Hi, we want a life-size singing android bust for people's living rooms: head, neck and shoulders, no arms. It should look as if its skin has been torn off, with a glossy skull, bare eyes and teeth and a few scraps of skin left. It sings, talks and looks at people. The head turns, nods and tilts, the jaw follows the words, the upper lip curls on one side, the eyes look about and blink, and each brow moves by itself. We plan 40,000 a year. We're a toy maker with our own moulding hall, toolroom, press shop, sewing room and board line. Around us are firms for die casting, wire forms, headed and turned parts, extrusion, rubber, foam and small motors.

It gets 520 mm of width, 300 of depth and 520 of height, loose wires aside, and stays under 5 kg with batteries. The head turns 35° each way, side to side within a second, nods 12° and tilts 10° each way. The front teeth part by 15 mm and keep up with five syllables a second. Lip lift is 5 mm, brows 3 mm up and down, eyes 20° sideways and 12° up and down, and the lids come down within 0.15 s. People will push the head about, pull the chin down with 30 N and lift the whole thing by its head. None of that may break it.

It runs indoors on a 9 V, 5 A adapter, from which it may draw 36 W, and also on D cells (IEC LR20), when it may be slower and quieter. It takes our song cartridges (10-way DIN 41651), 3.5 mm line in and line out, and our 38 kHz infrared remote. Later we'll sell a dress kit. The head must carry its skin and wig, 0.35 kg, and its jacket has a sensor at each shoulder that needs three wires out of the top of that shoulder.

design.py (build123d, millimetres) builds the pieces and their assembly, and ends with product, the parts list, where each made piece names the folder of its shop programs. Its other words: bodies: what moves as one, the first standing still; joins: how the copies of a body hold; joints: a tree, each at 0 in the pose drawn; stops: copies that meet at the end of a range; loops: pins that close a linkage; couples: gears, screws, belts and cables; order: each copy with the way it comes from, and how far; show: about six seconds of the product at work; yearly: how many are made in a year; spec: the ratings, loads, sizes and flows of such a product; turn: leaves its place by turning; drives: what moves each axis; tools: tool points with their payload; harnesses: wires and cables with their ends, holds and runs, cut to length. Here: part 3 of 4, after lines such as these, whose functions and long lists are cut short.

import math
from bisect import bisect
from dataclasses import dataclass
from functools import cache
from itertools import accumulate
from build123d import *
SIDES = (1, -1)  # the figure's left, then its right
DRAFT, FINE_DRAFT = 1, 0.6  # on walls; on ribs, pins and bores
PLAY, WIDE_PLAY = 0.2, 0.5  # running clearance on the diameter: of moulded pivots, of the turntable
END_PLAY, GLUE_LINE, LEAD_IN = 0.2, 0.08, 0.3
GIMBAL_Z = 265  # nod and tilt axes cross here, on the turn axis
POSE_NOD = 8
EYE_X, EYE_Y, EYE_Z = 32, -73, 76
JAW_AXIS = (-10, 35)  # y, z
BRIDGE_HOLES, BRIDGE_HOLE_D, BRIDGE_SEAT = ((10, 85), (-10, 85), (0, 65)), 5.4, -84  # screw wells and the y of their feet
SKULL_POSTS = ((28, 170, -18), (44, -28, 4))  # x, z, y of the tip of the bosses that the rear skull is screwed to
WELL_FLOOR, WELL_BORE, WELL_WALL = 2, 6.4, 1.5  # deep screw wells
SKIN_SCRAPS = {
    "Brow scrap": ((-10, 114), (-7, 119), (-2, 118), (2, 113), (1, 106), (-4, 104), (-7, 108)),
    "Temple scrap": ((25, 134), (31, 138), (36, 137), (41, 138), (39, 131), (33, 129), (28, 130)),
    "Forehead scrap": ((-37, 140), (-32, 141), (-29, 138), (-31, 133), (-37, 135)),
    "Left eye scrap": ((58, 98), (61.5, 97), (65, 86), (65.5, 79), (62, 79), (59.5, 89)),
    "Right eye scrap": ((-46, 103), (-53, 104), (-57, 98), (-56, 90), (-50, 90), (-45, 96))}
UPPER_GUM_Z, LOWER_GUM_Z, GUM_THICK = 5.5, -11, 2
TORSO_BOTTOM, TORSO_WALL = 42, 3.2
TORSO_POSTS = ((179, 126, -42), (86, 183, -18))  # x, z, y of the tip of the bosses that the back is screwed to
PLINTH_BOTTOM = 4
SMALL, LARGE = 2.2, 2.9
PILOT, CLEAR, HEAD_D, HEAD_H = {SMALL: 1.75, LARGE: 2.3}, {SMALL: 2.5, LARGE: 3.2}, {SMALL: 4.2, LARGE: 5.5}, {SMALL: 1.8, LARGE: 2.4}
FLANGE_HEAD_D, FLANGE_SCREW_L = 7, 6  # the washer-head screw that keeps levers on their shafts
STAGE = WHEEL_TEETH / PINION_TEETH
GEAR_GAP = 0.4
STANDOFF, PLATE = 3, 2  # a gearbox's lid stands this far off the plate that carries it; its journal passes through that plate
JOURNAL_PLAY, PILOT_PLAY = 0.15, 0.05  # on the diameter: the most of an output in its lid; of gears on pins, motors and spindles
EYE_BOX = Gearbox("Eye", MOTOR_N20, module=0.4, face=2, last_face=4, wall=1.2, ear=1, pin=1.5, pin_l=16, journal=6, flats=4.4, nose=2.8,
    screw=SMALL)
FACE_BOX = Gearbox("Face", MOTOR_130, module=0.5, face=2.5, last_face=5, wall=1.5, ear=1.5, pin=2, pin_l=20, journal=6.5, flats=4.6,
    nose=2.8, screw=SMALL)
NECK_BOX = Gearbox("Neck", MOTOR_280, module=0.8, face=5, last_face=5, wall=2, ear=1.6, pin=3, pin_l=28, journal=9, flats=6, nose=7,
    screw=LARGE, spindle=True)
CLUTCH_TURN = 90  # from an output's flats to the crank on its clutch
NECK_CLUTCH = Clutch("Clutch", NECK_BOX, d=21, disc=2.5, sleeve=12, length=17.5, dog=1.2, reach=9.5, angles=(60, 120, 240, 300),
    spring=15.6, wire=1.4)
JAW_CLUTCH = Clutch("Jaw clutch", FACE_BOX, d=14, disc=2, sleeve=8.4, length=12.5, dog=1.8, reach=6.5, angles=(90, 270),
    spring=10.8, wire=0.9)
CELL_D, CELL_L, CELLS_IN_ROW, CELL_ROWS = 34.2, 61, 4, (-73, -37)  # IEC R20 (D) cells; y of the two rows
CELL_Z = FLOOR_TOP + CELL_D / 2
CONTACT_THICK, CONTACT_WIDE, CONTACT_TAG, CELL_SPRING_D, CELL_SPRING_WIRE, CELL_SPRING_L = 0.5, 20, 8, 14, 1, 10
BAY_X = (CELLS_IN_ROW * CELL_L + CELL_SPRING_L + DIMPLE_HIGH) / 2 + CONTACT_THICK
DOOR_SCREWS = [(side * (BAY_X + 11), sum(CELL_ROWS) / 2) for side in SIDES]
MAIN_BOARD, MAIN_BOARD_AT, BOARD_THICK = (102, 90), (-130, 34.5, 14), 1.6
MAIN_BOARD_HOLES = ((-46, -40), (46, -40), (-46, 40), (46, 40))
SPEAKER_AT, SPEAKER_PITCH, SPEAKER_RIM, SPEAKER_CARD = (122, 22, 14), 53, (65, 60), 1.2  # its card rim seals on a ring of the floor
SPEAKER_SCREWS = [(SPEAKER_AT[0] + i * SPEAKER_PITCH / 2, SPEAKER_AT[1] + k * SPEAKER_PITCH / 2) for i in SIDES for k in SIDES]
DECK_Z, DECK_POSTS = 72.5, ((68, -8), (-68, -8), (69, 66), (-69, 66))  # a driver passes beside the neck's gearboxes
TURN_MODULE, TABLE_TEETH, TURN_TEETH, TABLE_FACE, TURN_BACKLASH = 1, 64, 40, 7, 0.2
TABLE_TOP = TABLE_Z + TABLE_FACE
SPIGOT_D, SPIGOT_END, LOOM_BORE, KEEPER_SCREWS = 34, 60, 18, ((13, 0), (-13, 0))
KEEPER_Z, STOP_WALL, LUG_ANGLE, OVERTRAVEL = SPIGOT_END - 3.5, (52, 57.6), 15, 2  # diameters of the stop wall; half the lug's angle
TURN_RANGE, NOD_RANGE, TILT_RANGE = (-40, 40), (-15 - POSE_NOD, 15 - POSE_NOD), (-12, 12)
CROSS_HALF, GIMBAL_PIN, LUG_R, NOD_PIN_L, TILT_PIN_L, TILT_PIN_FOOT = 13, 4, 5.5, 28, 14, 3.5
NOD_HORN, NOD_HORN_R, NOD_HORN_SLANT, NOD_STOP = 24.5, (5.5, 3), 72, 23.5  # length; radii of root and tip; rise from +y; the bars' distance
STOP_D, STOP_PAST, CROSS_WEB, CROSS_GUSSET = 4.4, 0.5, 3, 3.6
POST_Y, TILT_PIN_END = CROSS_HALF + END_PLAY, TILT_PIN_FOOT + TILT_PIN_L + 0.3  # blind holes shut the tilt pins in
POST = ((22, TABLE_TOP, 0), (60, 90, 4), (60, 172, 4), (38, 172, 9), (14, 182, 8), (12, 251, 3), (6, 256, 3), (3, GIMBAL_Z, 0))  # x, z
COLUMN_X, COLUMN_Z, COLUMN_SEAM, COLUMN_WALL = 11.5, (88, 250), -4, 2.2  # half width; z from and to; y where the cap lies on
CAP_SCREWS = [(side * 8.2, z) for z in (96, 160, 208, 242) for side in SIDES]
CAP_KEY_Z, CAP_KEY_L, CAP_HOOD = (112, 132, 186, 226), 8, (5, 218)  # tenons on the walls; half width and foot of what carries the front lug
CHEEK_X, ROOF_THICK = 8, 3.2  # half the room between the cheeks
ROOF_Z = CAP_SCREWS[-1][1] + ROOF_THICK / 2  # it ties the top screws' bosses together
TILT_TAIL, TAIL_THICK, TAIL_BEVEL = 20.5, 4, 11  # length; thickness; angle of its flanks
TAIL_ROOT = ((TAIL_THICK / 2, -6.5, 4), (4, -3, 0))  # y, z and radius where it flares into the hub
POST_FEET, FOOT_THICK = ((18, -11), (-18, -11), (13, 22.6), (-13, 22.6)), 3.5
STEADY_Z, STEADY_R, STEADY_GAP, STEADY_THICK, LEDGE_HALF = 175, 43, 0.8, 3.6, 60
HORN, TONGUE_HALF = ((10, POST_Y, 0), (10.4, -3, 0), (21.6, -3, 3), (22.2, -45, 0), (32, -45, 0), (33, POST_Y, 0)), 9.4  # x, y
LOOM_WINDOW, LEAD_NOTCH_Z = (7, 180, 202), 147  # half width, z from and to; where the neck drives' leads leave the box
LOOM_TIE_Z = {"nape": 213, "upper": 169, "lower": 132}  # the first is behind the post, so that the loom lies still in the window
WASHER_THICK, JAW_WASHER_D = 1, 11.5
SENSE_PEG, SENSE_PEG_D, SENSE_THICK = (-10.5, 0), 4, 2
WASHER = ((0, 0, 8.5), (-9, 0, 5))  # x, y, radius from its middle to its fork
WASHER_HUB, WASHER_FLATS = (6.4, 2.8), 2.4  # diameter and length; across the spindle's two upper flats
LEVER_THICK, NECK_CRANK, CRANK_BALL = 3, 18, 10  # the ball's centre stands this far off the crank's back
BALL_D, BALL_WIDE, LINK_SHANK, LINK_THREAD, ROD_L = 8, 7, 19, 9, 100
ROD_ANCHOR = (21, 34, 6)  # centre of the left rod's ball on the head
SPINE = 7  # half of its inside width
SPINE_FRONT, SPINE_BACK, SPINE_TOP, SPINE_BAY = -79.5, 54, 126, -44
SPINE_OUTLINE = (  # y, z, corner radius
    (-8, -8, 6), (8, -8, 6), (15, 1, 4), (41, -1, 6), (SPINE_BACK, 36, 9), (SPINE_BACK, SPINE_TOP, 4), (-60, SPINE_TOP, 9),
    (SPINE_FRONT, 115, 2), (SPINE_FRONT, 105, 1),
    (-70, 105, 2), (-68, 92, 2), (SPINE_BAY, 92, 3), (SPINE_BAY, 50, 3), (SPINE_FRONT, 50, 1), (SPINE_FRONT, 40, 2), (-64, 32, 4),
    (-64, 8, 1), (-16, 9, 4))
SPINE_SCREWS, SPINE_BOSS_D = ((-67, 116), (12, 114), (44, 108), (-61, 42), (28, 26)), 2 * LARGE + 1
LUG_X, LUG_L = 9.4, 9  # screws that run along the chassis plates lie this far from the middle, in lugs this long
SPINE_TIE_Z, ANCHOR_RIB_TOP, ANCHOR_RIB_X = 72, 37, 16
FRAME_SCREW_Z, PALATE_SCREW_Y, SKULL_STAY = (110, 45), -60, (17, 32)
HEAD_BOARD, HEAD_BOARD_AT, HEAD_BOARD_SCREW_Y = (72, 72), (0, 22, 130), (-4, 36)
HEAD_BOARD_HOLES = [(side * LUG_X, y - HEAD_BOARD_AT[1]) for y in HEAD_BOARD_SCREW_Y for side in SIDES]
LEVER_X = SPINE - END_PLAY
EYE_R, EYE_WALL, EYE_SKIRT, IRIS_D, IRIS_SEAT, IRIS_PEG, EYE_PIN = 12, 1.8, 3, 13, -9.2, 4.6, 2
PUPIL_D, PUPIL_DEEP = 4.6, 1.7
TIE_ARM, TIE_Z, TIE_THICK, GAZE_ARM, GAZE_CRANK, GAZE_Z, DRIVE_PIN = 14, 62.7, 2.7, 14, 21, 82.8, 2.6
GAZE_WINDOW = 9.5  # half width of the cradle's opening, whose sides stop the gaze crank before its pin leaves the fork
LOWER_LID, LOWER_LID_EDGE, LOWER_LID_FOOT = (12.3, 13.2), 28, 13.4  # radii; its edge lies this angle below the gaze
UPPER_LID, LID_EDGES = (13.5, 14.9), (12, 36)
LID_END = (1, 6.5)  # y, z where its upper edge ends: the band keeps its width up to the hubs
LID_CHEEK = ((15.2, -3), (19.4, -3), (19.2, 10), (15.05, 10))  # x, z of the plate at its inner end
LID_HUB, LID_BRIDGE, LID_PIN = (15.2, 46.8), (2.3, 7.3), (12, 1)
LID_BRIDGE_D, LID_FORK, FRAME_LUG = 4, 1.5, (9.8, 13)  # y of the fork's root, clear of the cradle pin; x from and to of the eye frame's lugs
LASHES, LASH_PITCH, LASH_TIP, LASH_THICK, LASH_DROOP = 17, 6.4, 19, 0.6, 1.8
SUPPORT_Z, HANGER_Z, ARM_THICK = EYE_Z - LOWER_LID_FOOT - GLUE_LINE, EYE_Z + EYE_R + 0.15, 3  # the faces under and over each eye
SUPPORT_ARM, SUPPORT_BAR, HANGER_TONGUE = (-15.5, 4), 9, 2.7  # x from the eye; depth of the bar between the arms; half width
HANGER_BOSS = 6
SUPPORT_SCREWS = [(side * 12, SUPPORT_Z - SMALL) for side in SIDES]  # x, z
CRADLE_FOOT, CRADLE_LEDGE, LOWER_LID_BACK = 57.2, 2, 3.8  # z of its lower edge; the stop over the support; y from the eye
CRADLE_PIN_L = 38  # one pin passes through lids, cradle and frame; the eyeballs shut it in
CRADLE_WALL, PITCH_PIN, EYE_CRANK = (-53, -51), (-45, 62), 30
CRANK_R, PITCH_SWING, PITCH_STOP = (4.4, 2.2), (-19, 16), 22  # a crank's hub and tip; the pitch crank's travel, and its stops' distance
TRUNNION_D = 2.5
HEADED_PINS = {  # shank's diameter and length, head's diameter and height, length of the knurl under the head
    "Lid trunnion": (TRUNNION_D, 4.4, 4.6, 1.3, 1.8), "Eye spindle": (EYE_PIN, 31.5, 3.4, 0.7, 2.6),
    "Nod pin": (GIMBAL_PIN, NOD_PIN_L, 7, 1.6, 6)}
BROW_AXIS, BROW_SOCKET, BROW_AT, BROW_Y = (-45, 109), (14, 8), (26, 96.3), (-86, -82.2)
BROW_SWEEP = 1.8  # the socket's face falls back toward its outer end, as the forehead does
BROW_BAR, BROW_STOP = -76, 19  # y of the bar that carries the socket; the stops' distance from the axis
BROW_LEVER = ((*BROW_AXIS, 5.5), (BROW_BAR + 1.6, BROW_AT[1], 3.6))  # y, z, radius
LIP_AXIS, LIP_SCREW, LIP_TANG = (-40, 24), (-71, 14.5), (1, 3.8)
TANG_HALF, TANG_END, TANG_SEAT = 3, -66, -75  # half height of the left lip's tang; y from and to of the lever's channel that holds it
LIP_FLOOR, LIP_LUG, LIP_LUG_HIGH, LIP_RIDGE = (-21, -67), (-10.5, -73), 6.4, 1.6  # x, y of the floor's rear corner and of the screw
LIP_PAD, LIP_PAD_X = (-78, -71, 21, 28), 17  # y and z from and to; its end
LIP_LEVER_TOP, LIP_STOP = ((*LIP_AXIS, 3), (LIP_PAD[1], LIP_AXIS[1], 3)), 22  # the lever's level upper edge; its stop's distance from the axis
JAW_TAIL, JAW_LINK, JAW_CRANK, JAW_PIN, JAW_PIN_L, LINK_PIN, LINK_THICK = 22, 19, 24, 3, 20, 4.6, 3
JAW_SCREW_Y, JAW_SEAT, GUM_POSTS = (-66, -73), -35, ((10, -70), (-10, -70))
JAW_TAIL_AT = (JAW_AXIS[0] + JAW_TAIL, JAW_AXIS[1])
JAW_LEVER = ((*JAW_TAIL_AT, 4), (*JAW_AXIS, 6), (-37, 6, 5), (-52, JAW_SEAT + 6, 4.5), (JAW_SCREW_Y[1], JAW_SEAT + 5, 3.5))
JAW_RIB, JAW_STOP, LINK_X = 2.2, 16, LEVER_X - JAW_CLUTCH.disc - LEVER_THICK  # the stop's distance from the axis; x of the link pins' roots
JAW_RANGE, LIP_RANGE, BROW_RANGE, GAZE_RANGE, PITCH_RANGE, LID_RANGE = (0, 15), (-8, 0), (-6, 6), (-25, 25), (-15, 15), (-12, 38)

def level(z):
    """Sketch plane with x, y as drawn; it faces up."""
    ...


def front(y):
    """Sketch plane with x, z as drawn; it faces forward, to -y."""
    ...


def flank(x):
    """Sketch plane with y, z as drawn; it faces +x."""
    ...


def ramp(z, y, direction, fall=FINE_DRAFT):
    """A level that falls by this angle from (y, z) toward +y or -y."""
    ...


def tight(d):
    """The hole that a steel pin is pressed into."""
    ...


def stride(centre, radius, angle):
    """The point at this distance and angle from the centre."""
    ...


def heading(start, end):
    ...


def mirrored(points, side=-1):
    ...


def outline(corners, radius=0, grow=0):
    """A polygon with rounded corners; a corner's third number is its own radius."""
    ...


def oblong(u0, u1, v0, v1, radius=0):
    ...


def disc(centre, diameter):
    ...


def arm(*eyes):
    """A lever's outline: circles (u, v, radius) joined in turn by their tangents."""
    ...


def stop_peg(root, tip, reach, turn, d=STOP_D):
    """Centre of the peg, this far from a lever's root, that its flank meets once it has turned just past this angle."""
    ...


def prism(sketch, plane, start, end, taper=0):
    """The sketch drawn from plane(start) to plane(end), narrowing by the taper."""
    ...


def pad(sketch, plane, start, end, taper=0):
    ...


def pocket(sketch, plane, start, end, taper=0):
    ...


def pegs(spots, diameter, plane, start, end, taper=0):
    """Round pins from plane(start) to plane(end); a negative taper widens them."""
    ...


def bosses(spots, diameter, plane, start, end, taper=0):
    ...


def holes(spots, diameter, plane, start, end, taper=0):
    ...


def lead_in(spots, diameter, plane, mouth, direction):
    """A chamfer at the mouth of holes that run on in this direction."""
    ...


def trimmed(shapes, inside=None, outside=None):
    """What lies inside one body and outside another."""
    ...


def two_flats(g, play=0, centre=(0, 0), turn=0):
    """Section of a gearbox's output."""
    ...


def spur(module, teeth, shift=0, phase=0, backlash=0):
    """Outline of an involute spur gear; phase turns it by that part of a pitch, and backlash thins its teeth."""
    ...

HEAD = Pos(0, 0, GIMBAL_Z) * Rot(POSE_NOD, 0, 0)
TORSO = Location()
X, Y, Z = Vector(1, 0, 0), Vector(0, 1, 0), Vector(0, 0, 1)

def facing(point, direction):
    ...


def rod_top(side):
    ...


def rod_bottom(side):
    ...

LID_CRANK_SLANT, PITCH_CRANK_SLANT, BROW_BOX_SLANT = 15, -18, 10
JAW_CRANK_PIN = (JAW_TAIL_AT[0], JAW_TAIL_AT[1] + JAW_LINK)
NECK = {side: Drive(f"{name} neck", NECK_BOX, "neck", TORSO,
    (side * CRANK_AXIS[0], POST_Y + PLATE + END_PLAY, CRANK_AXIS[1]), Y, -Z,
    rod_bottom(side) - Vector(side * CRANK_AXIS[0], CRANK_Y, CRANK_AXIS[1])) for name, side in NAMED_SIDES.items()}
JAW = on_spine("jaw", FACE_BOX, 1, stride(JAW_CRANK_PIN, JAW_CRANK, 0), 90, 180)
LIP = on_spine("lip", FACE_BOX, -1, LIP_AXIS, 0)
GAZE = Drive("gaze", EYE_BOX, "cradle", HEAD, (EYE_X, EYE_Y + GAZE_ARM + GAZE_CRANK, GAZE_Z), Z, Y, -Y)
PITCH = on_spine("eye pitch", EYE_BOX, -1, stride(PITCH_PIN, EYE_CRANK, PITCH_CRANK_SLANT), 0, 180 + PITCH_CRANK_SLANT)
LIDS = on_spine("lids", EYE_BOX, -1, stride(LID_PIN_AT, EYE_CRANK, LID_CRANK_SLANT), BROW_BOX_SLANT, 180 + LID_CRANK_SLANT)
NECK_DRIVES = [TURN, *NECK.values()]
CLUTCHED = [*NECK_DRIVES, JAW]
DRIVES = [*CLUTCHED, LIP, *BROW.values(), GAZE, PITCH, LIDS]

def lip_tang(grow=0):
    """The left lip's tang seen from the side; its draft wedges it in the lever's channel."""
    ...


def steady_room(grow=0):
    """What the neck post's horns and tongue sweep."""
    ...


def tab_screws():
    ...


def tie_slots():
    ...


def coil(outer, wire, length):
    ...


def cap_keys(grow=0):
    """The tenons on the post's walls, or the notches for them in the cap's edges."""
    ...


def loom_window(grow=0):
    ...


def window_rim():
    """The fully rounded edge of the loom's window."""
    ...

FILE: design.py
def make_neck_post():
    """The rear half of the neck's column: the nod and tilt gearboxes hang on its front, and its top is the rear lug of the yoke."""
    back, corners, inside = POST_Y + PLATE, [*POST, *mirrored(POST[::-1])], COLUMN_X - COLUMN_WALL
    mounts = [(p.X, p.Z) for drive in NECK.values() for p in drive.mounts]
    with BuildPart() as post:
        pad(outline(corners), front, POST_Y, back + 4, DRAFT)
        pocket(outline(corners, grow=-1.8), front, back + 4, back, DRAFT)
        bosses([(0, GIMBAL_Z)], 2 * LUG_R, front, POST_Y, back + 4.5, DRAFT)
        cheek = ((CHEEK_X, ROOF_Z, 0), (CHEEK_X, COLUMN_Z[1], 0.5), (COLUMN_X, COLUMN_Z[1], 2))
        wall = (*cheek, (COLUMN_X, TABLE_TOP + 1, 0), (inside, TABLE_TOP + 1, 0), (inside, ROOF_Z - ROOF_THICK, 0))
        pad(outline([*wall, *mirrored(wall[::-1])]), front, POST_Y, COLUMN_SEAM, FINE_DRAFT)
        add([prism(key, front, COLUMN_SEAM, COLUMN_SEAM - COLUMN_WALL, DRAFT) for key in cap_keys()])
        pocket(arm((COLUMN_SEAM + 5, LEAD_NOTCH_Z, 4), (COLUMN_SEAM - 1, LEAD_NOTCH_Z, 4.5)), flank, -COLUMN_X, COLUMN_X)
        for side in SIDES:
            for reach, wide in ((-15, 22), (26.5, 17)):
                foot = prism(outline(mirrored(((9.4, POST_Y), (9.8, reach), (wide - 0.4, reach), (22, POST_Y)), side)), level, TABLE_TOP,
                    TABLE_TOP + FOOT_THICK + 1)
                add(foot.split(ramp(TABLE_TOP + FOOT_THICK, reach - math.copysign(4, reach), math.copysign(1, reach)), Keep.BOTTOM))
        faces = (STEADY_Z - STEADY_THICK / 2, STEADY_Z + STEADY_THICK / 2)
        horns = [blade(outline(mirrored(HORN, side)), level, faces, POST_Y, -STEADY_R - 1) for side in SIDES]
        tongue = prism(oblong(-TONGUE_HALF, TONGUE_HALF, *faces), front, back, STEADY_R + 1, FINE_DRAFT)
        add(trimmed([*horns, tongue], steady_room()))
        add([prism(slot.moved(Pos(0, z)), front, POST_Y, back) for slot in tie_slots() for z in LOOM_TIE_Z.values()], mode=Mode.SUBTRACT)
        bosses(mounts, 2 * LARGE + 0.6, front, POST_Y, POST_Y - STANDOFF)
        bosses(mounts, 2 * LARGE + 0.6, front, back, back + 2)
        bosses(CAP_SCREWS, 2 * LARGE + 0.6, front, POST_Y, COLUMN_SEAM, FINE_DRAFT)
        holes(mounts, PILOT[LARGE], front, POST_Y - STANDOFF, back + 4)
        holes(CAP_SCREWS, PILOT[LARGE], front, COLUMN_SEAM, POST_Y - 2, FINE_DRAFT)
        holes([drive.at[::2] for drive in NECK.values()], NECK_BOX.journal + 3.5, front, POST_Y, back)
        holes([(0, GIMBAL_Z)], GIMBAL_PIN + PLAY, front, TILT_PIN_END, POST_Y, -FINE_DRAFT)
        pocket(loom_window(1.2), front, POST_Y, back)
        add(window_rim())
        holes(POST_FEET, CLEAR[LARGE], level, TABLE_TOP, TABLE_TOP + FOOT_THICK)
    return post.part


def over_hood(half):
    """The room behind the cap's lug; its floor falls to the seam, for draft."""
    corners = ((-POST_Y, COLUMN_Z[1] + 0.3), (COLUMN_SEAM + 1, COLUMN_Z[1] + 0.1), (COLUMN_SEAM + 1, 2 * GIMBAL_Z), (-POST_Y, 2 * GIMBAL_Z))
    return prism(outline(corners), flank, -half, half)


def make_yoke_cap():
    """Closes the column from the turntable up, keyed and screwed along both edges; a hood carries the front lug of the yoke."""
    (half, foot), top, face, tip = CAP_HOOD, COLUMN_Z[1], -POST_Y - LEVER_THICK, -TILT_PIN_END - 1.5
    bevel = outline(((tip - 1, GIMBAL_Z), (tip, GIMBAL_Z), (tip + 1.2, GIMBAL_Z + 6), (tip - 1, GIMBAL_Z + 6)))
    with BuildPart() as cap:
        pad(oblong(-COLUMN_X, COLUMN_X, *COLUMN_Z, 2), front, COLUMN_SEAM, COLUMN_SEAM - COLUMN_WALL, DRAFT)
        pad(outline(((-half, foot, 2), (half, foot, 2), (half, top + 1), (-half, top + 1))), front, COLUMN_SEAM, face, DRAFT)
        pad(arm((0, top - 8, half - 1), (0, GIMBAL_Z, LUG_R)), front, -POST_Y, tip, DRAFT)  # holds its pin's socket and a floor of 1.5
        add(over_hood(COLUMN_X), mode=Mode.SUBTRACT)
        pocket(oblong(PLATE - half, half - PLATE, foot + PLATE, top - PLATE, 1), front, COLUMN_SEAM, -POST_Y, DRAFT)
        add([prism(key, front, COLUMN_SEAM, COLUMN_SEAM - COLUMN_WALL) for key in cap_keys(PILOT_PLAY / 2)], mode=Mode.SUBTRACT)
        holes(CAP_SCREWS, CLEAR[LARGE], front, COLUMN_SEAM, COLUMN_SEAM - COLUMN_WALL)
        pocket(bevel, flank, -COLUMN_X, COLUMN_X)  # the open jaw's lever passes here
        holes([(0, GIMBAL_Z)], GIMBAL_PIN + PLAY, front, -TILT_PIN_END, -POST_Y, -FINE_DRAFT)
    return cap.part


def nod_horn():
    """y, z and radius of its root and its tip."""
    return (0, 0, NOD_HORN_R[0]), (*stride((0, 0), NOD_HORN, NOD_HORN_SLANT), NOD_HORN_R[1])


def nod_stops():
    return [stop_peg(*nod_horn(), NOD_STOP, -POSE_NOD - end, SPINE_BOSS_D) for end in NOD_RANGE]


def tail_bevel():
    """What comes off each flank of the cross's tail: its tip meets the drafted cheek first, and the flank beds down under load."""
    lean, cheek = math.radians(TILT_RANGE[1] + STOP_PAST), CHEEK_X + (POST_Y - TAIL_THICK / 2) * math.tan(math.radians(FINE_DRAFT))
    tip = ((cheek - TILT_TAIL * math.sin(lean)) / math.cos(lean), -TILT_TAIL)
    top = stride(tip, TILT_TAIL, 90 - TAIL_BEVEL)
    return outline((tip, top, (top[0], -TILT_TAIL)))


def make_cross():
    """The gimbal's cross: the nod pin turns in it, and a tilt pin is pressed into each end. Its horn is cored to a web, between two gussets."""
    core = arm(*[(*stride((0, 0), reach, NOD_HORN_SLANT), r) for reach, r in ((7.4, 2.7), (NOD_HORN - 1, 1))])
    gussets = outline(((0.5 - CROSS_HALF, 3), (CROSS_HALF - 0.5, 3), stride((0, 0), NOD_HORN - 2, NOD_HORN_SLANT), (0, 11)))
    tail = ((TAIL_THICK / 2, -TILT_TAIL, 0), *TAIL_ROOT)
    with BuildPart() as cross:
        pad(outline([*tail, *mirrored(tail[::-1])]), flank, 0, LEVER_X, FINE_DRAFT)
        pocket(tail_bevel(), front, -CROSS_HALF, CROSS_HALF)
        pad(arm(*nod_horn()), flank, 0, LEVER_X, DRAFT)
        pad(gussets, flank, 0, CROSS_GUSSET / 2, DRAFT)
        pocket(core, flank, LEVER_X, CROSS_WEB / 2, DRAFT)
        mirror(about=Plane.YZ)
        bosses([(0, 0)], 9, front, -CROSS_HALF, CROSS_HALF)
        holes([(0, 0)], GIMBAL_PIN + PLAY, flank, -LEVER_X, LEVER_X)
        for side in SIDES:
            holes([(0, 0)], tight(GIMBAL_PIN), front, side * CROSS_HALF, side * TILT_PIN_FOOT)
    return cross.part


def clutch_dogs(c, z):
    ridge = prism(outline(((-c.dog, z), (c.dog, z), (0, z + c.dog))), flank, c.sleeve / 2 - 0.5, c.reach)
    return [ridge.moved(Rot(0, 0, angle)) for angle in c.angles]


@cache
def make_clutch_hub(c):
    g = c.box
    with BuildPart() as hub:
        bosses([(0, 0)], c.d, level, 0, c.disc)
        bosses([(0, 0)], c.sleeve, level, c.disc, c.length - END_PLAY * g.spindle, FINE_DRAFT)
        add(clutch_dogs(c, c.disc))
        pocket(two_flats(g, 0.05, turn=CLUTCH_TURN), level, 0, g.nose, FINE_DRAFT)
        holes([(0, 0)], g.pin + PILOT_PLAY if g.spindle else CLEAR[g.screw], level, g.nose, c.length)
        if g.spindle:
            holes([(0, 0)], 7, level, c.length, g.nose + 2, DRAFT)
    return hub.part


def clutch_seat(c):
    """Bore and grooves of what rides on a clutch hub, and the peg that turns a spindle."""
    holes([(0, 0)], c.sleeve + PLAY, level, 0, LEVER_THICK)
    add(clutch_dogs(c, 0), mode=Mode.SUBTRACT)
    if c.box.spindle:
        land = c.length - c.disc - c.dog  # from here up it slides in the washer's fork
        bosses([SENSE_PEG], SENSE_PEG_D, level, land, LEVER_THICK, -DRAFT)
        bosses([SENSE_PEG], SENSE_PEG_D, level, land, c.length - c.disc + SENSE_THICK - LEAD_IN)
        bosses([SENSE_PEG], SENSE_PEG_D, level, c.length - c.disc + SENSE_THICK - LEAD_IN, c.length - c.disc + SENSE_THICK + 0.5, 30)

@cache
def make_clutch_spring(c):
    return coil(c.spring, c.wire, c.spring_l)


@cache
def make_clutch_washer():
    """Seats the clutch's spring, and carries the crank's angle to the spindle."""
    (hub_d, hub_l), r = WASHER_HUB, tight(SENSE_PEG_D) / 2
    with BuildPart() as washer:
        pad(arm(*WASHER), level, 0, SENSE_THICK)
        bosses([(0, 0)], hub_d, level, 0, -hub_l, DRAFT)
        pocket(arm((-hub_d / 2 - 0.6 - r, 0, r), (2 * SENSE_PEG[0], 0, r)), level, 0, SENSE_THICK)
        with BuildSketch(level(-hub_l)):
            Circle(tight(NECK_BOX.pin) / 2)
            Rectangle(tight(WASHER_FLATS), hub_d, rotation=CLUTCH_TURN, mode=Mode.INTERSECT)
        extrude(amount=hub_l + SENSE_THICK, mode=Mode.SUBTRACT)
        holes([(0, 0)], NECK_BOX.pin + LEAD_IN, level, -hub_l, 2 * LEAD_IN - hub_l, 45)
    return washer.part


def make_jaw_washer():
    with BuildPart() as washer:
        bosses([(0, 0)], JAW_WASHER_D, level, 0, WASHER_THICK)
        holes([(0, 0)], CLEAR[SMALL], level, 0, WASHER_THICK)
    return washer.part


def make_turn_gear():
    with BuildPart() as gear:
        pad(spur(TURN_MODULE, TURN_TEETH, 0, 0.5, TURN_BACKLASH / 2), level, 0, 5.5)
        holes([(0, 0)], TURN_MODULE * (TURN_TEETH - 8), level, 5.5, LEVER_THICK)
        clutch_seat(NECK_CLUTCH)
    return gear.part


@cache
def make_neck_crank():
    with BuildPart() as crank:
        pad(arm((*SENSE_PEG, SENSE_PEG_D), (0, 0, NECK_CLUTCH.d / 2 + 0.5), (NECK_CRANK, 0, 4.5)), level, 0, LEVER_THICK)
        bosses([(NECK_CRANK, 0)], 2 * LARGE + 0.4, level, LEVER_THICK, CRANK_BALL - BALL_WIDE / 2, DRAFT)
        holes([(NECK_CRANK, 0)], PILOT[LARGE], level, CRANK_BALL - BALL_WIDE / 2, 0, FINE_DRAFT)
        clutch_seat(NECK_CLUTCH)
    return crank.part


@cache
def make_link_socket():
    """Nylon ball link; its shank lies along x."""
    with BuildPart() as socket:
        bosses([(0, 0)], BALL_D + 3, level, -1.8, 1.8)
        bosses([(0, 0)], 5.4, flank, BALL_D / 2 + 0.6, LINK_SHANK)
        Sphere(BALL_D / 2 + 0.04, mode=Mode.SUBTRACT)
        holes([(0, 0)], 3, flank, LINK_SHANK, LINK_SHANK - LINK_THREAD - 2)
    return socket.part


@cache
def make_link_ball():
    with BuildPart() as ball:
        Sphere(BALL_D / 2)
        Box(BALL_D + 1, BALL_D + 1, BALL_WIDE, mode=Mode.INTERSECT)
        Cylinder(2.3, BALL_WIDE)
        Cylinder(1.5, BALL_WIDE, mode=Mode.SUBTRACT)
    return ball.part


@cache
def make_nut():
    """ISO 4032 M3; it locks a ball link on its rod."""
    with BuildPart() as nut:
        with BuildSketch():
            RegularPolygon(2.75, 6, major_radius=False)
            Circle(1.5, mode=Mode.SUBTRACT)
        extrude(amount=2.4)
    return nut.part


@cache
def make_rod():
    with BuildPart() as rod:
        bosses([(0, 0)], 3, level, 0, -ROD_L)
    return rod.part


# ---- Head chassis
def spine_lugs(side):
    """The lugs for screws that run along a chassis plate: mouth of the hole, the way it faces, screw."""
    x = side * LUG_X
    return [
        *(((x, SPINE_FRONT, z), -Y, SMALL) for z in FRAME_SCREW_Z),
        *(((x, y, HEAD_BOARD_AT[2]), Z, SMALL) for y in HEAD_BOARD_SCREW_Y),
        ((x, PALATE_SCREW_Y, UPPER_GUM_Z + GUM_THICK), -Z, SMALL),
        ((side * SKULL_STAY[0], SPINE_BACK + 4, SKULL_STAY[1]), Y, LARGE)]


def lever_stops(side):
    """Pegs that take a finger's push off the gears, a little past the travel of brow, jaw, lip and eye pitch."""
    brow = [stop_peg(*BROW_LEVER, BROW_STOP, end + math.copysign(STOP_PAST, end)) for end in BROW_RANGE]
    if side > 0:
        return [*brow, stop_peg(JAW_LEVER[1], JAW_LEVER[0], JAW_STOP, JAW_RANGE[1])]
    pitch = [stop_peg((*PITCH.at[1:], CRANK_R[0]), (*PITCH_PIN, CRANK_R[1]), PITCH_STOP, end) for end in PITCH_SWING]
    return [*brow, *pitch, stop_peg(*LIP_LEVER_TOP, LIP_STOP, LIP_RANGE[0] - STOP_PAST)]


def make_chassis(side):
    inner, outer = side * SPINE, side * (SPINE + PLATE)
    drives = [drive for drive in DRIVES if drive.on == "head" and drive.at[0] * side > 0]
    mounts = [(p.Y, p.Z) for drive in drives for p in drive.mounts]
    with BuildPart() as half:
        pad(outline(SPINE_OUTLINE), flank, inner, outer)
        pad(oblong(-56, SPINE_BACK - 4, SPINE_TOP - 1.8, SPINE_TOP), flank, inner, 0, DRAFT)  # the box's top and back
        pad(oblong(SPINE_BACK - 1.8, SPINE_BACK, 40, SPINE_TOP - 4), flank, inner, 0, DRAFT)
        bosses([*SPINE_SCREWS, *nod_stops()], SPINE_BOSS_D, flank, inner, 0, DRAFT)
        bosses(lever_stops(side), STOP_D, flank, inner, side * (SPINE - LEVER_THICK))
        bosses(mounts, 2 * SMALL + 0.4, flank, outer, outer + side * STANDOFF)
        bosses([(0, 0)], GIMBAL_PIN + 5, flank, outer, side * NOD_PIN_L / 2, DRAFT)
        bosses([JAW_AXIS], JAW_PIN + 4, flank, outer, outer + side * 2.5)
        bosses([ROD_ANCHOR[1:]], 2 * LARGE + 0.6, flank, outer, side * (ROD_ANCHOR[0] - BALL_WIDE / 2), DRAFT)
        brace = arm((*ROD_ANCHOR[1:], 0.9), (ROD_ANCHOR[1], ANCHOR_RIB_TOP, 0.9))  # takes the rod's pull into the plate
        pad(brace, flank, outer, side * ANCHOR_RIB_X, FINE_DRAFT)
        for (x, y, z), out, screw in spine_lugs(side):
            root, wide = Vector(x, y, z) - out * LUG_L, X.cross(out) * screw
            pad(outline([(p.Y, p.Z) for p in (root - wide, root + wide, root + wide + out * LUG_L, root - wide + out * LUG_L)]), flank,
                inner, x + side * (screw + 0.2), FINE_DRAFT)
            add(Solid.make_cylinder(PILOT[screw] / 2, LUG_L - 1, Plane((x, y, z), z_dir=-out)), mode=Mode.SUBTRACT)

        for drive in drives:
            holes([drive.at[1:]], drive.box.journal + 3.5, flank, inner, outer)
        opposite = (LIP, PITCH, LIDS) if side > 0 else (JAW,)  # a driver reaches their levers' screws through this half
        holes([drive.at[1:] for drive in opposite], FLANGE_HEAD_D + 1, flank, inner, outer)
        holes(mounts, PILOT[SMALL], flank, outer + side * STANDOFF, inner, FINE_DRAFT)
        holes(SPINE_SCREWS, PILOT[LARGE] if side > 0 else CLEAR[LARGE] + 0.2, flank, 0, outer, FINE_DRAFT)
        holes(nod_stops(), PILOT[LARGE] if side < 0 else CLEAR[LARGE], flank, 0, outer, FINE_DRAFT)
        holes([(0, 0)], tight(GIMBAL_PIN) if side > 0 else GIMBAL_PIN + 0.1, flank, inner, side * NOD_PIN_L / 2)
        holes([JAW_AXIS], tight(JAW_PIN) if side > 0 else JAW_PIN + 0.1, flank, inner, side * (JAW_PIN_L + END_PLAY) / 2)  # blind
        holes([ROD_ANCHOR[1:]], PILOT[LARGE], flank, side * (ROD_ANCHOR[0] - BALL_WIDE / 2), inner, FINE_DRAFT)
        pocket(oblong(SPINE_BACK - 5, SPINE_BACK - 2.8, SPINE_TIE_Z - 2.5, SPINE_TIE_Z + 2.5), flank, inner, outer)  # for the loom's tie
    return half.part


# ---- Jaw, lip and brows
def link_pin(at, plane, start, direction):
    """A boss that the jaw link turns on, under a washer-head screw."""
    tip = start + direction * (LINK_THICK + 2 * END_PLAY)
    bosses([at], LINK_PIN, plane, start, tip)
    holes([at], PILOT[SMALL], plane, tip, start - direction * LEVER_THICK, FINE_DRAFT)


def make_jaw_lever():
    face = LEVER_X - LEVER_THICK
    with BuildPart() as lever:
        pad(arm(*JAW_LEVER), flank, LEVER_X, face)
        pad(arm(*[(y, z, JAW_RIB / 2) for y, z, _ in JAW_LEVER[1:]]), flank, face, 1 - LEVER_X, FINE_DRAFT)  # against side loads
        bosses([JAW_AXIS], JAW_PIN + 4.6, flank, face, -LEVER_X, FINE_DRAFT)
        bosses([JAW_TAIL_AT], LINK_PIN + 2.4, flank, face, LINK_X)
        link_pin(JAW_TAIL_AT, flank, LINK_X, -1)
        for y in JAW_SCREW_Y:
            pad(oblong(y - SMALL, y + SMALL, JAW_SEAT, JAW_SEAT + 8), flank, LEVER_X, -SMALL - 0.2, FINE_DRAFT)
        holes([(0, y) for y in JAW_SCREW_Y], PILOT[SMALL], level, JAW_SEAT, JAW_SEAT + 7)
        holes([JAW_AXIS], JAW_PIN + PLAY, flank, LEVER_X, -LEVER_X, -FINE_DRAFT)
    return lever.part


def make_jaw_crank():
    with BuildPart() as crank:
        pad(arm((0, 0, JAW_CLUTCH.d / 2 + 1), (JAW_CRANK, 0, 4)), level, 0, LEVER_THICK)
        link_pin((JAW_CRANK, 0), level, LEVER_THICK, 1)
        clutch_seat(JAW_CLUTCH)
    return crank.part


def make_jaw_link():
    with BuildPart() as link:
        pad(arm((0, 0, 4.5), (0, JAW_LINK, 4.5)), level, 0, LINK_THICK)
        holes([(0, 0), (0, JAW_LINK)], LINK_PIN + PLAY, level, 0, LINK_THICK)
    return link.part


def make_lip_lever():
    face = LEVER_THICK - LEVER_X
    with BuildPart() as lever:
        pad(arm((*LIP_AXIS, 5.5), (*LIP_SCREW, 3.2)), flank, -LEVER_X, face)
        pad(outline(((LIP_AXIS[0], LIP_PAD[3] - 1), (LIP_PAD[1] - 2, LIP_PAD[3] - 1), (LIP_SCREW[0] - 2, LIP_SCREW[1]), LIP_AXIS)),
            flank, -LEVER_X, face)
        pad(oblong(*LIP_PAD, 1), flank, -LEVER_X, LIP_PAD_X, FINE_DRAFT)  # lifts the skin over the left half of the lip
        pocket(oblong(LIP_PAD[0] + 1.8, LIP_PAD[1] - 1.8, LIP_PAD[2] + 1.8, LIP_PAD[3] - 1.8, 1), flank, -LEVER_X, LIP_PAD_X - 1.8,
            FINE_DRAFT)
        bosses([LIP_SCREW], 2 * SMALL + 0.4, flank, face, LIP_TANG[0], DRAFT)
        channel = oblong(TANG_SEAT, TANG_END - 0.2, LIP_SCREW[1] - TANG_HALF - 1.9, LIP_SCREW[1] + TANG_HALF + 1.9, 0.5)
        pad(channel, flank, -LEVER_X, LIP_TANG[1] - 0.2, FINE_DRAFT)
        pocket(lip_tang(PILOT_PLAY / 2), flank, LIP_TANG[0], LIP_TANG[1])
        holes([LIP_SCREW], PILOT[SMALL], flank, LIP_TANG[0], -LEVER_X, FINE_DRAFT)
        pocket(two_flats(FACE_BOX, 0.05, LIP_AXIS), flank, -LEVER_X, face)
    return lever.part


def keyhole(side):
    """The opening that takes the skin's stud."""
    x, z = BROW_AT
    with BuildSketch() as sketch:
        add(disc((side * (x - 2), z), 4.6))
        add(arm((side * (x - 2), z, 1.4), (side * (x + 3), z, 1.4)))
    return sketch.sketch


def make_brow_lever(side):
    """The arm works inside the chassis; a bar carries the socket out over the eye."""
    (x, z), (wide, high), bar = BROW_AT, BROW_SOCKET, BROW_BAR
    with BuildPart() as lever:
        pad(arm(*BROW_LEVER), flank, side * LEVER_X, side * (LEVER_X - LEVER_THICK))
        pad(oblong(bar - 1.3, bar + 3.2, z - 1.9, z + 1.9), flank, side * (LEVER_X - 1), side * x, FINE_DRAFT)
        pad(oblong(BROW_Y[1] - 0.8, bar, z - 1.5, z + 1.5), flank, side * (x - wide / 2), side * x)
        ends = (side * (x - wide / 2), side * (x + wide / 2))
        plan = ((ends[0], BROW_Y[0]), (ends[1], BROW_Y[0] + BROW_SWEEP), (ends[1], BROW_Y[1] - 0.15), (ends[0], BROW_Y[1]))
        add(trimmed(prism(oblong(*ends, z - high / 2, z + high / 2, 2.6), front, *BROW_Y), prism(outline(plan), level, z - high, z + high)))
        pocket(keyhole(side), front, BROW_Y[0], BROW_Y[1] - 1, 2 * DRAFT)
        pocket(two_flats(FACE_BOX, 0.05, BROW_AXIS, BROW_BOX_SLANT), flank, side * LEVER_X, side * (LEVER_X - LEVER_THICK))
    return lever.part


# ---- Eyes
def fork(root, tip, middle, slot_from):
    """A blade along the first coordinate with a slot for a crank pin, flared at its mouth."""
    r = (DRIVE_PIN + PLAY) / 2
    with BuildSketch() as sketch:
        add(outline(((root, middle - r - 2.2, 0), (tip, middle - r - 1.7), (tip, middle + r + 1.7), (root, middle + r + 2.2, 0)), 0.6))
        add(arm((slot_from, middle, r), (tip + 1, middle, r + 0.1)), mode=Mode.SUBTRACT)
        add(outline(((tip - r - 0.9, middle), (tip + 0.1, middle - r - 1), (tip + 0.1, middle + r + 1))), mode=Mode.SUBTRACT)
    return sketch.sketch


def blade(profile, plane, faces, root, tip):
    """A flat arm that points along y from root to tip, between the two faces, which get their draft."""
    low, high = faces
    section = oblong(low, high, -200, 200) if plane is flank else oblong(-200, 200, low, high)
    return trimmed(prism(profile, plane, low - 1, high + 1), prism(section, front, root, tip, FINE_DRAFT))


@cache
def make_eyeball():
    """A hollow half ball with two tails: the lower for the tie bar, the upper for the gaze crank."""
    low, high = TIE_Z + TIE_THICK + 0.1 - EYE_Z, GAZE_Z - EYE_Z
    with BuildPart() as eye:
        Sphere(EYE_R, rotation=(90, 0, 0))
        split(bisect_by=front(EYE_SKIRT))
        room = Solid.make_sphere(EYE_R - EYE_WALL, front(0), 0).split(front(IRIS_SEAT + 1.5), Keep.BOTTOM)
        add([room, *pegs([(0, 0)], 2 * (EYE_R - EYE_WALL), front, 0, EYE_SKIRT, -DRAFT)], mode=Mode.SUBTRACT)
        add(trimmed(blade(arm((0, -9, 2.9), (0, TIE_ARM, 2.6)), level, (low, low + 2.2), -7, TIE_ARM + 3),
            Solid.make_sphere(EYE_R - 0.5, front(0)) + pegs([(0, 0)], 2 * EYE_R, front, -1, 20)))
        add(blade(fork(-9, GAZE_ARM + 4.9, 0, GAZE_ARM - 1).moved(Rot(0, 0, 90)), level, (high - 2.2, high), -8.5, GAZE_ARM + 5))
        holes([(0, 0)], IRIS_D + 0.1, front, IRIS_SEAT, -EYE_R)
        holes([(0, 0)], IRIS_PEG + 0.1, front, IRIS_SEAT, IRIS_SEAT + 1.5)
        holes([(0, 0)], EYE_PIN + PLAY, level, -EYE_R, EYE_R)
        holes([(0, TIE_ARM)], DRIVE_PIN + PLAY, level, low - 1, low + 3)
    return eye.part


@cache
def make_iris():
    """The tinted cap of the eye, on its locating peg; the pupil is a shallow well."""
    with BuildPart() as iris:
        Sphere(EYE_R, rotation=(90, 0, 0))
        add(pegs([(0, 0)], IRIS_D, front, IRIS_SEAT, -EYE_R - 1), mode=Mode.INTERSECT)
        bosses([(0, 0)], IRIS_PEG, front, IRIS_SEAT, IRIS_SEAT + 1.2)
        holes([(0, 0)], PUPIL_D, front, -EYE_R, PUPIL_DEEP - EYE_R, DRAFT)
    return iris.part


@cache
def make_lower_lid():
    """A cup under the eyeball, which is its thrust bearing too."""
    with BuildPart() as lid:
        Sphere(LOWER_LID[1])
        bosses([(0, 0)], 7, level, -LOWER_LID_FOOT, -EYE_R + 1)
        Sphere(LOWER_LID[0], mode=Mode.SUBTRACT)
        edge = stride((0, 0), 16, 180 + LOWER_LID_EDGE)
        corners = (edge, stride((0, 0), 7.5, 180 + LOWER_LID_EDGE), (LOWER_LID_BACK, -3.5), (LOWER_LID_BACK, -15), (edge[0], -15))
        add(prism(outline(corners), flank, -15, 15), mode=Mode.INTERSECT)
        holes([(0, 0)], EYE_PIN + 0.1, level, -LOWER_LID_FOOT, 0)
    return lid.part


def lid_room(side, grow=0):
    """The hollow of an upper lid, between the faces of its hubs."""
    clear = EYE_R + 0.45
    between = prism(oblong(side * EYE_X - clear, side * EYE_X + clear, -20, 20), level, -4, 20, DRAFT)
    return trimmed(Solid.make_sphere(UPPER_LID[0] + grow, Plane((side * EYE_X, 0, 0), Y, Z)), between)


def make_lids():
    """Both upper lids on one bridge, with a fork in the middle; drawn from their axis. A cheek joins each band to hub and bridge."""
    band = outline(((0, 0), stride((0, 0), 20, 180 - LID_EDGES[0]), (-20, 10), stride((0, 0), UPPER_LID[1] + 0.1, 180 - LID_EDGES[1]),
        (*LID_END, 1.5), (2.2, 0)))
    with BuildPart() as lids:
        with Locations((EYE_X, 0, 0)):
            Sphere(UPPER_LID[1], rotation=(0, 0, 90))
        add(prism(band, flank, LID_HUB[0] + 2.4, LID_HUB[1] - 0.4), mode=Mode.INTERSECT)
        cheek = arm((0, 0, 2.5), (*LID_BRIDGE, LID_BRIDGE_D / 2 + 0.2)) + outline(((0, 0), stride((0, 0), 5.8, 180 - LID_EDGES[0]),
            (-4.6, 6.2, 2), (LID_BRIDGE[0], LID_BRIDGE[1] + LID_BRIDGE_D / 2)))
        add(trimmed(prism(cheek, flank, 0, EYE_X), prism(outline(LID_CHEEK), front, -9, 9)))
        bosses([(0, 0)], 5.2, flank, *LID_HUB)
        add(lid_room(1), mode=Mode.SUBTRACT)
        bosses([LID_BRIDGE], LID_BRIDGE_D, flank, 0, LID_HUB[0] + 1)
        holes([(0, 0)], EYE_PIN + PLAY, flank, 0, EYE_X)
        lead_in([(0, 0)], EYE_PIN + 0.1, flank, EYE_X - EYE_R - LEAD_IN, -1)
        holes([(0, 0)], TRUNNION_D + PLAY, flank, EYE_X, LID_HUB[1])
        mirror(about=Plane.YZ)
        web = outline(((LID_FORK, 0), (8.5, 0), (4, LID_BRIDGE[1]), (LID_FORK, LID_BRIDGE[1])))
        add(blade(fork(LID_FORK, LID_PIN[0] + 6, LID_PIN[1], LID_PIN[0] - 1.5) + web, flank, (-1.3, 1.3), LID_FORK, LID_PIN[0] + 7))
    return lids.part


@cache
def make_lashes():
    """A comb that is glued under the lid's edge."""
    spread = LASH_PITCH * LASHES / 2
    with BuildPart() as lashes:
        with BuildSketch(Plane.XZ):
            top = ((UPPER_LID[0], 0), (UPPER_LID[1], 0), (LASH_TIP, -LASH_DROOP))
            add(outline([*top, *((r, z - LASH_THICK) for r, z in top[::-1])]))
        revolve(axis=Axis.Z)
        with BuildSketch(level(1)):
            Circle(UPPER_LID[1] + 0.4)
            add(outline(((0, 0), stride((0, 0), 40, 270 - spread), stride((0, 0), 40, 270 + spread))), mode=Mode.INTERSECT)
            with PolarLocations((UPPER_LID[1] + LASH_TIP) / 2, LASHES, 270 - spread + LASH_PITCH / 2, 2 * spread):
                Rectangle(LASH_TIP - UPPER_LID[0], LASH_THICK)
        extrude(amount=-5, mode=Mode.INTERSECT)
    return lashes.part


def make_cradle():
    """Rocks on the eyes' axis. Arms reach forward on both sides of each eye; the gaze gearbox hangs under its shelf."""
    (face, back), tip = CRADLE_WALL, EYE_Y - 5
    shelf, roof = GAZE_Z - END_PLAY, HANGER_Z + ARM_THICK + 1.8
    inner, outer = FRAME_LUG[1], LID_HUB[1]
    wall = ((inner - 0.5, 66), (inner - 0.5, shelf), (EYE_X - 4.5, shelf), (EYE_X - 4.5, roof), (46, roof), (outer + 3, 80),
        (outer + 3, 70), (38, CRADLE_FOOT))
    with BuildPart() as cradle:
        pad(outline([*wall, *mirrored(wall[::-1])]), front, back, face)
        pad(oblong(EYE_R - EYE_X, EYE_X - EYE_R, SUPPORT_Z, SUPPORT_Z + CRADLE_LEDGE), front, face, face - CRADLE_LEDGE)
        holes(SUPPORT_SCREWS, CLEAR[SMALL], front, back, face)
        pad(oblong(EYE_X - GAZE_WINDOW - 3, EYE_X - GAZE_WINDOW, shelf, GAZE_Z + LEVER_THICK), front, back, face)
        for side in SIDES:
            x, gap = side * EYE_X, GLUE_LINE / 2
            pocket(oblong(x - HANGER_TONGUE - gap, x + HANGER_TONGUE + gap, HANGER_Z - gap, HANGER_Z + ARM_THICK + gap), front, back, face)
            for start in (inner, outer):
                add(blade(arm((EYE_Y, EYE_Z, 3), (back, EYE_Z, 3.3 if start == inner else 4.3)), flank,
                    sorted((side * start, side * (start + 2.2))), face, tip))
            holes([(EYE_Y, EYE_Z)], EYE_PIN + PLAY, flank, side * inner, side * LID_HUB[0])
            lead_in([(EYE_Y, EYE_Z)], tight(TRUNNION_D) - 2 * LEAD_IN, flank, side * LID_HUB[0], -side)
            holes([(EYE_Y, EYE_Z)], tight(TRUNNION_D), flank, side * outer, side * (outer + 3))
        add(blade(fork(back, PITCH_PIN[0] + 6.5, PITCH_PIN[1], PITCH_PIN[0] - 1.5), flank, (-1.3, 1.3), back, PITCH_PIN[0] + 7))
        pocket(oblong(EYE_X - 5, EYE_X + GAZE_WINDOW, shelf, GAZE_Z + LEVER_THICK + 0.6), front, back, face)

        end = GAZE.mounts[1].Y + 3.5
        add(blade(outline(((EYE_X - 12, back, 0), (EYE_X + 13, back, 0), (EYE_X + 12, GAZE.at[1]), (EYE_X, end), (EYE_X - 8, end)), 2),
            level, (shelf - PLATE - 0.2, shelf), back, end))
        for p in GAZE.mounts:
            pad(arm((p.X, back + 1, 2.5), (p.X, p.Y, SMALL + 0.1)), level, shelf - 1, shelf - PLATE - STANDOFF)
            holes([(p.X, p.Y)], PILOT[SMALL], level, shelf, shelf - PLATE - STANDOFF)
        holes([GAZE.at[:2]], EYE_BOX.journal + 3.5, level, shelf, shelf - PLATE - STANDOFF)
    return cradle.part


def make_eye_support():
    """Two arms on a bar. Spindles, lower lids, tie bar and eyeballs are stacked on it, and it is screwed to the cradle with them."""
    face, under, (inner, outer) = CRADLE_WALL[0], SUPPORT_Z - ARM_THICK, (EYE_X + x for x in SUPPORT_ARM)
    half = ((inner, face - SUPPORT_BAR, 2), (inner, EYE_Y - 4, 1), (outer, EYE_Y - 4, 3.9), (outer, face, 0.5))
    with BuildPart() as support:
        pad(outline([*half, *mirrored(half[::-1])]), level, SUPPORT_Z, under)
        for x, z in SUPPORT_SCREWS:
            pad(oblong(x - SMALL, x + SMALL, face - 7, face), level, under, z - SMALL)
        for side in SIDES:  # a ridge clocks each lower lid by its straight edge
            ridge = EYE_Y + LOWER_LID_BACK + GLUE_LINE
            pad(oblong(side * EYE_X - 3.5, side * EYE_X + 3.5, ridge, ridge + 1.5), level, SUPPORT_Z, SUPPORT_Z + 1.8)
        holes([(side * EYE_X, EYE_Y) for side in SIDES], tight(EYE_PIN), level, SUPPORT_Z, under)
        holes(SUPPORT_SCREWS, PILOT[SMALL], front, face, face - 5.5)
    return support.part


@cache
def make_eye_hanger():
    """A round boss on an arm carries the top of an eye's spindle; the arm's tongue is glued into the cradle."""
    face, back = (y - EYE_Y for y in CRADLE_WALL)
    half = ((2, 0), (4, face), (HANGER_TONGUE, face), (HANGER_TONGUE, back, 0.5))
    with BuildPart() as hanger:
        pad(outline([*half, *mirrored(half[::-1])]), level, 0, ARM_THICK)
        bosses([(0, 0)], HANGER_BOSS, level, 0, ARM_THICK)
        holes([(0, 0)], EYE_PIN + 0.1, level, 0, ARM_THICK)
        lead_in([(0, 0)], EYE_PIN + 0.1, level, 0, 1)
    return hanger.part


def make_tie_bar():
    ends = [(side * EYE_X, 0) for side in SIDES]
    with BuildPart() as bar:
        pad(arm(*[(*end, 2.4) for end in ends]), level, 0, TIE_THICK)
        bosses(ends, DRIVE_PIN, level, TIE_THICK, TIE_THICK + 3)
        chamfer(bar.edges().group_by(Axis.Z)[-1], 0.3)
    return bar.part


def pin_crank(length, pin):
    """pin: how far its pin stands out, beyond the crank or, if negative, toward the gearbox."""
    with BuildPart() as crank:
        pad(arm((0, 0, CRANK_R[0]), (length, 0, CRANK_R[1])), level, 0, LEVER_THICK)
        root = LEVER_THICK * (pin > 0)
        bosses([(length, 0)], DRIVE_PIN, level, root, root + pin, FINE_DRAFT)
        chamfer(crank.edges().group_by(Axis.Z)[-1 if pin > 0 else 0], 0.3)
        pocket(two_flats(EYE_BOX, 0.05), level, 0, LEVER_THICK)
    return crank.part


def make_gaze_crank():
    return pin_crank(GAZE_CRANK, -2.8)


@cache
def make_eye_crank():
    """Works the cradle or the lids."""
    return pin_crank(EYE_CRANK, 6)


def make_eye_frame():
    """Closes the chassis in front: its lugs carry cradle and lids, its three bosses the face.
    The lids' bridge meets a step of each lug when shut and its top when open, with the crank's pin still deep in the fork."""
    face, half, r = SPINE_FRONT - PLATE, FRAME_LUG[1], LID_BRIDGE_D / 2
    wide, shut = (stride((EYE_Y, EYE_Z), math.hypot(*LID_BRIDGE), heading((0, 0), LID_BRIDGE) + end + math.copysign(OVERTRAVEL, end))
        for end in LID_RANGE)
    lug = outline(((face, EYE_Z - 3.6), (wide[0] + r, EYE_Z - 3, 4), (wide[0] + r, wide[1] - r), (shut[0] - r, wide[1] - r + 0.15),
        (shut[0] - r, shut[1] + 0.8), (face, shut[1] + 0.9)))
    with BuildPart() as frame:
        pad(oblong(-half, half, FRAME_SCREW_Z[1] - 3.5, FRAME_SCREW_Z[0] + 3.5, 3), front, SPINE_FRONT, face)
        bosses(BRIDGE_HOLES, 2 * SMALL + 0.8, front, face, BRIDGE_SEAT)
        bosses(BRIDGE_HOLES, 2 * SMALL + 0.8, front, SPINE_FRONT, SPINE_FRONT + 1.5)
        for side in SIDES:
            add(blade(lug, flank, sorted(side * x for x in FRAME_LUG), SPINE_FRONT, wide[0] + 2 * r))
        for side, bore in zip(SIDES, (tight(EYE_PIN), EYE_PIN + 0.1)):
            holes([(EYE_Y, EYE_Z)], bore, flank, 0, side * half)
        lead_in([(EYE_Y, EYE_Z)], EYE_PIN, flank, half, -1)
        holes(BRIDGE_HOLES, PILOT[SMALL], front, BRIDGE_SEAT, SPINE_FRONT + 1.5)
        holes([(side * LUG_X, z) for z in FRAME_SCREW_Z for side in SIDES], CLEAR[SMALL], front, face, SPINE_FRONT)
    return frame.part


def pin_profile(name):
    """Radius and height round a headed pin, from its tip; the head bears on z = 0."""
    d, length, head, high, _ = HEADED_PINS[name]
    return [(0, -length), (d / 2 - 0.2, -length), (d / 2, 0.4 - length), (d / 2, 0), (head / 2, 0), (head / 2, 0.4 * high),
        (0.4 * head, 0.75 * high), (head / 4, high), (0, high)]


@cache
def make_headed_pin(name):
    with BuildPart() as pin:
        with BuildSketch(Plane.XZ):
            add(outline(pin_profile(name)))
        revolve(axis=Axis.Z)
    return pin.part


def cradle_pin_profile():
    r, end = EYE_PIN / 2, CRADLE_PIN_L / 2
    return [(0, -end), (r - 0.4, -end), (r, 0.8 - end), (r, end - 0.8), (r - 0.4, end), (0, end)]


def make_cradle_pin():
    """Headless and pointed: a straight punch drives it in, or out, through the holes of the lid trunnions."""
    with BuildPart() as pin:
        with BuildSketch(Plane.XZ):
            add(outline(cradle_pin_profile()))
        revolve(axis=Axis.Z)
    return pin.part


# ---- Screws: for each job, their size and places
def driven(frame, points, direction):
    """Screws whose heads bear at the points and look in the direction."""
    return [frame * facing(point, direction) for point in points]


def both(rows):
    return [(side * row[0], *row[1:]) for row in rows for side in SIDES]


def link_places(side):
    """The ball links at the bottom and the top of a neck rod."""
    low, high = rod_bottom(side), rod_top(side)
    up = (high - low).normalized()
    return [Plane(low, up, up.cross(X)).location, Plane(high, -up, Y.cross(up)).location]


SCREWS = {
    "door": ((LARGE, 9.5), driven(TORSO, [(*p, PLINTH_BOTTOM) for p in DOOR_SCREWS], -Z)),
    "main board": ((LARGE, 8), driven(Pos(*MAIN_BOARD_AT), [(*p, BOARD_THICK) for p in MAIN_BOARD_HOLES], Z)),
    "speaker": ((LARGE, 8), driven(TORSO, [(*p, SPEAKER_AT[2] + 0.8) for p in SPEAKER_SCREWS], Z)),
    "deck": ((LARGE, 9.5), driven(TORSO, [(*p, DECK_Z + PLATE) for p in DECK_POSTS], Z)),
    "post": ((LARGE, 9.5), driven(TORSO, [(*p, TABLE_TOP + FOOT_THICK) for p in POST_FEET], Z)),
    "keeper": ((LARGE, 9.5), driven(TORSO, [(*p, KEEPER_Z) for p in KEEPER_SCREWS], -Z)),
    "cap": ((LARGE, 9.5), driven(TORSO, [(x, COLUMN_SEAM - COLUMN_WALL, z) for x, z in CAP_SCREWS], -Y)),
    "back": ((LARGE, 9.5), driven(TORSO, [(x, y + WELL_FLOOR, z) for x, z, y in both(TORSO_POSTS)], Y)),
    "tabs": ((LARGE, 9.5), driven(TORSO, [(x, y, TORSO_BOTTOM - abs(y) * math.tan(math.radians(FINE_DRAFT))) for x, y in tab_screws()],
        -Z)),

    "spine": ((LARGE, 16), driven(HEAD, [(-SPINE - PLATE, *p) for p in SPINE_SCREWS], -X)),
    "nod stops": ((LARGE, 16), driven(HEAD, [(SPINE + PLATE, *p) for p in nod_stops()], X)),
    "rod tops": ((LARGE, 16), [facing(rod_top(side) + X * side * BALL_WIDE / 2, X * side) for side in SIDES]),
    **{f"{drive.name} ball": ((LARGE, 13), [facing(rod_bottom(side) + Y * BALL_WIDE / 2, Y)]) for side, drive in NECK.items()},
    "jaw clutch": ((SMALL, 16), [JAW.hub * Pos(0, 0, JAW_CLUTCH.length + WASHER_THICK)]),
    "skull": ((LARGE, 9.5), driven(HEAD, [(x, y + WELL_FLOOR, z) for x, z, y in both([*SKULL_POSTS, (*SKULL_STAY, SPINE_BACK + 4)])], Y)),
    "face": ((SMALL, 6.5), driven(HEAD, [(x, BRIDGE_SEAT - WELL_WALL, z) for x, z in BRIDGE_HOLES], -Y)),
    "eye frame": ((SMALL, 8), driven(HEAD, both([(LUG_X, SPINE_FRONT - PLATE, z) for z in FRAME_SCREW_Z]), -Y)),
    "eye support": ((SMALL, 6.5), driven(HEAD, [(x, CRADLE_WALL[1], z) for x, z in SUPPORT_SCREWS], Y)),
    "head board": ((SMALL, 6.5), driven(HEAD * Pos(*HEAD_BOARD_AT), [(*p, BOARD_THICK) for p in HEAD_BOARD_HOLES], Z)),
    "upper teeth": ((SMALL, 8), driven(HEAD, both([(LUG_X, PALATE_SCREW_Y, UPPER_GUM_Z)]), -Z)),
    "lower teeth": ((SMALL, 8), driven(HEAD, [(*p, LOWER_GUM_Z) for p in GUM_POSTS], Z)),
    "chin": ((SMALL, 8), driven(HEAD, [(0, y, JAW_SEAT - WELL_FLOOR) for y in JAW_SCREW_Y], -Z)),
    "lip right": ((SMALL, 6.5), driven(HEAD, [(*LIP_LUG, UPPER_GUM_Z)], -Z)),
    "lip": ((SMALL, 8), driven(HEAD, [(LIP_TANG[1], *LIP_SCREW)], X)),
    **{f"{d.name} lid": ((d.box.screw, 8 if d.box is NECK_BOX else 6.5),
        driven(d.place, [(*p, d.box.lid_top) for p in d.box.lid_screws], Z)) for d in DRIVES},
    **{f"{d.name} mount": ((d.box.screw, {NECK_BOX: 9.5, FACE_BOX: 8, EYE_BOX: 6.5}[d.box]),
        driven(d.place, [(*p, d.box.rim - d.box.ear) for p in d.box.mounts], -Z)) for d in DRIVES},
    **{f"{d.name} lever": ("flange", [d.hub * Pos(0, 0, LEVER_THICK)]) for d in DRIVES if d not in CLUTCHED},
    **{job: ("flange", driven(HEAD, [(LINK_X - LINK_THICK - 2 * END_PLAY, *p)], -X))
        for job, p in (("link top", JAW_CRANK_PIN), ("link foot", JAW_TAIL_AT))},
}
SCREW_SIZES = sorted({size for size, _ in SCREWS.values() if size != "flange"})


def screw_name(size):
    return "Flange screw" if size == "flange" else "Screw {}x{}".format(*size)


def screw_places(size):
    return [place for each, places in SCREWS.values() if each == size for place in places]


def screws(*jobs):
    """Names of the copies that do these jobs."""
    names, count = [], {}
    for job, (size, places) in SCREWS.items():
        first = count.get(size, 0)
        count[size] = first + len(places)
        names += [f"{screw_name(size)}-{k + 1}" for k in range(first, count[size]) if job in jobs]
    return names


def gearbox_places(g, part):
    """Places of that part in all gearboxes of a size. Each gear is turned so that its teeth mesh with the output's."""
    places = []
    for drive in (d for d in DRIVES if d.box is g):
        geared = [Rot(0, 0, drive.turn * (-STAGE) ** k % 360) for k in range(5)]
        inside = {
            "case": [Location()],
            "motor": [Pos(2 * g.centres, 0, -g.motor.boss_h)],
            "pinion": [Pos(2 * g.centres, 0, END_PLAY) * geared[4]],
            "pin": [Pos(g.centres, 0, g.lid_top - g.pin_l)],
            "cluster": [Pos(0 if k == 1 else g.centres, 0, GEAR_GAP + k * g.storey) * geared[3 - k] for k in range(g.clusters)],
            "slip": [Pos(g.centres, 0, GEAR_GAP + 2 * g.storey) * geared[1]],
            "output": [Pos(0, 0, g.last_stage) * geared[0]],
            "wiper": [geared[0]]}
        places += [drive.place * place for place in inside[part]]
    return places


def part_of(drive, *parts):
    """Names of the copies of these parts in a drive's gearbox."""
    g = drive.box
    k, counts = [d for d in DRIVES if d.box is g].index(drive), {"cluster gear": g.clusters, **dict.fromkeys(SLIP_GEAR, 3 - g.clusters)}
    return [f"{g.name} {part}-{counts.get(part, 1) * k + n + 1}" for part in parts for n in range(counts.get(part, 1))]


def clutch_of(drive):
    """Names of a drive's clutch hub, spring and washer."""
    clutch, k = (JAW_CLUTCH, 0) if drive is JAW else (NECK_CLUTCH, NECK_DRIVES.index(drive))
    return [f"{clutch.name} {part}-{k + 1}" for part in ("hub", "spring", "washer")]


def copies(piece, count):
    return [f"{piece}-{k + 1}" for k in range(count)]


SLIP_GEAR = ("slip wheel", "slip pinion")
FACE_SCRAPS, NECK_SCRAPS = [f"{name}-1" for name in SKIN_SCRAPS], ["Left neck scrap-1", "Right neck scrap-1"]
EYES = [HEAD * Pos(side * EYE_X, EYE_Y, EYE_Z) for side in SIDES]
EYE_AXIS = HEAD * Pos(0, EYE_Y, EYE_Z)
CONTACTS = [(side, y) for y in CELL_ROWS for side in SIDES]
# each starts at its spring
CELL_STRINGS = [facing((side * (BAY_X - CONTACT_THICK), y, CELL_Z), X * -side) for side, y in zip(SIDES[::-1], CELL_ROWS)]
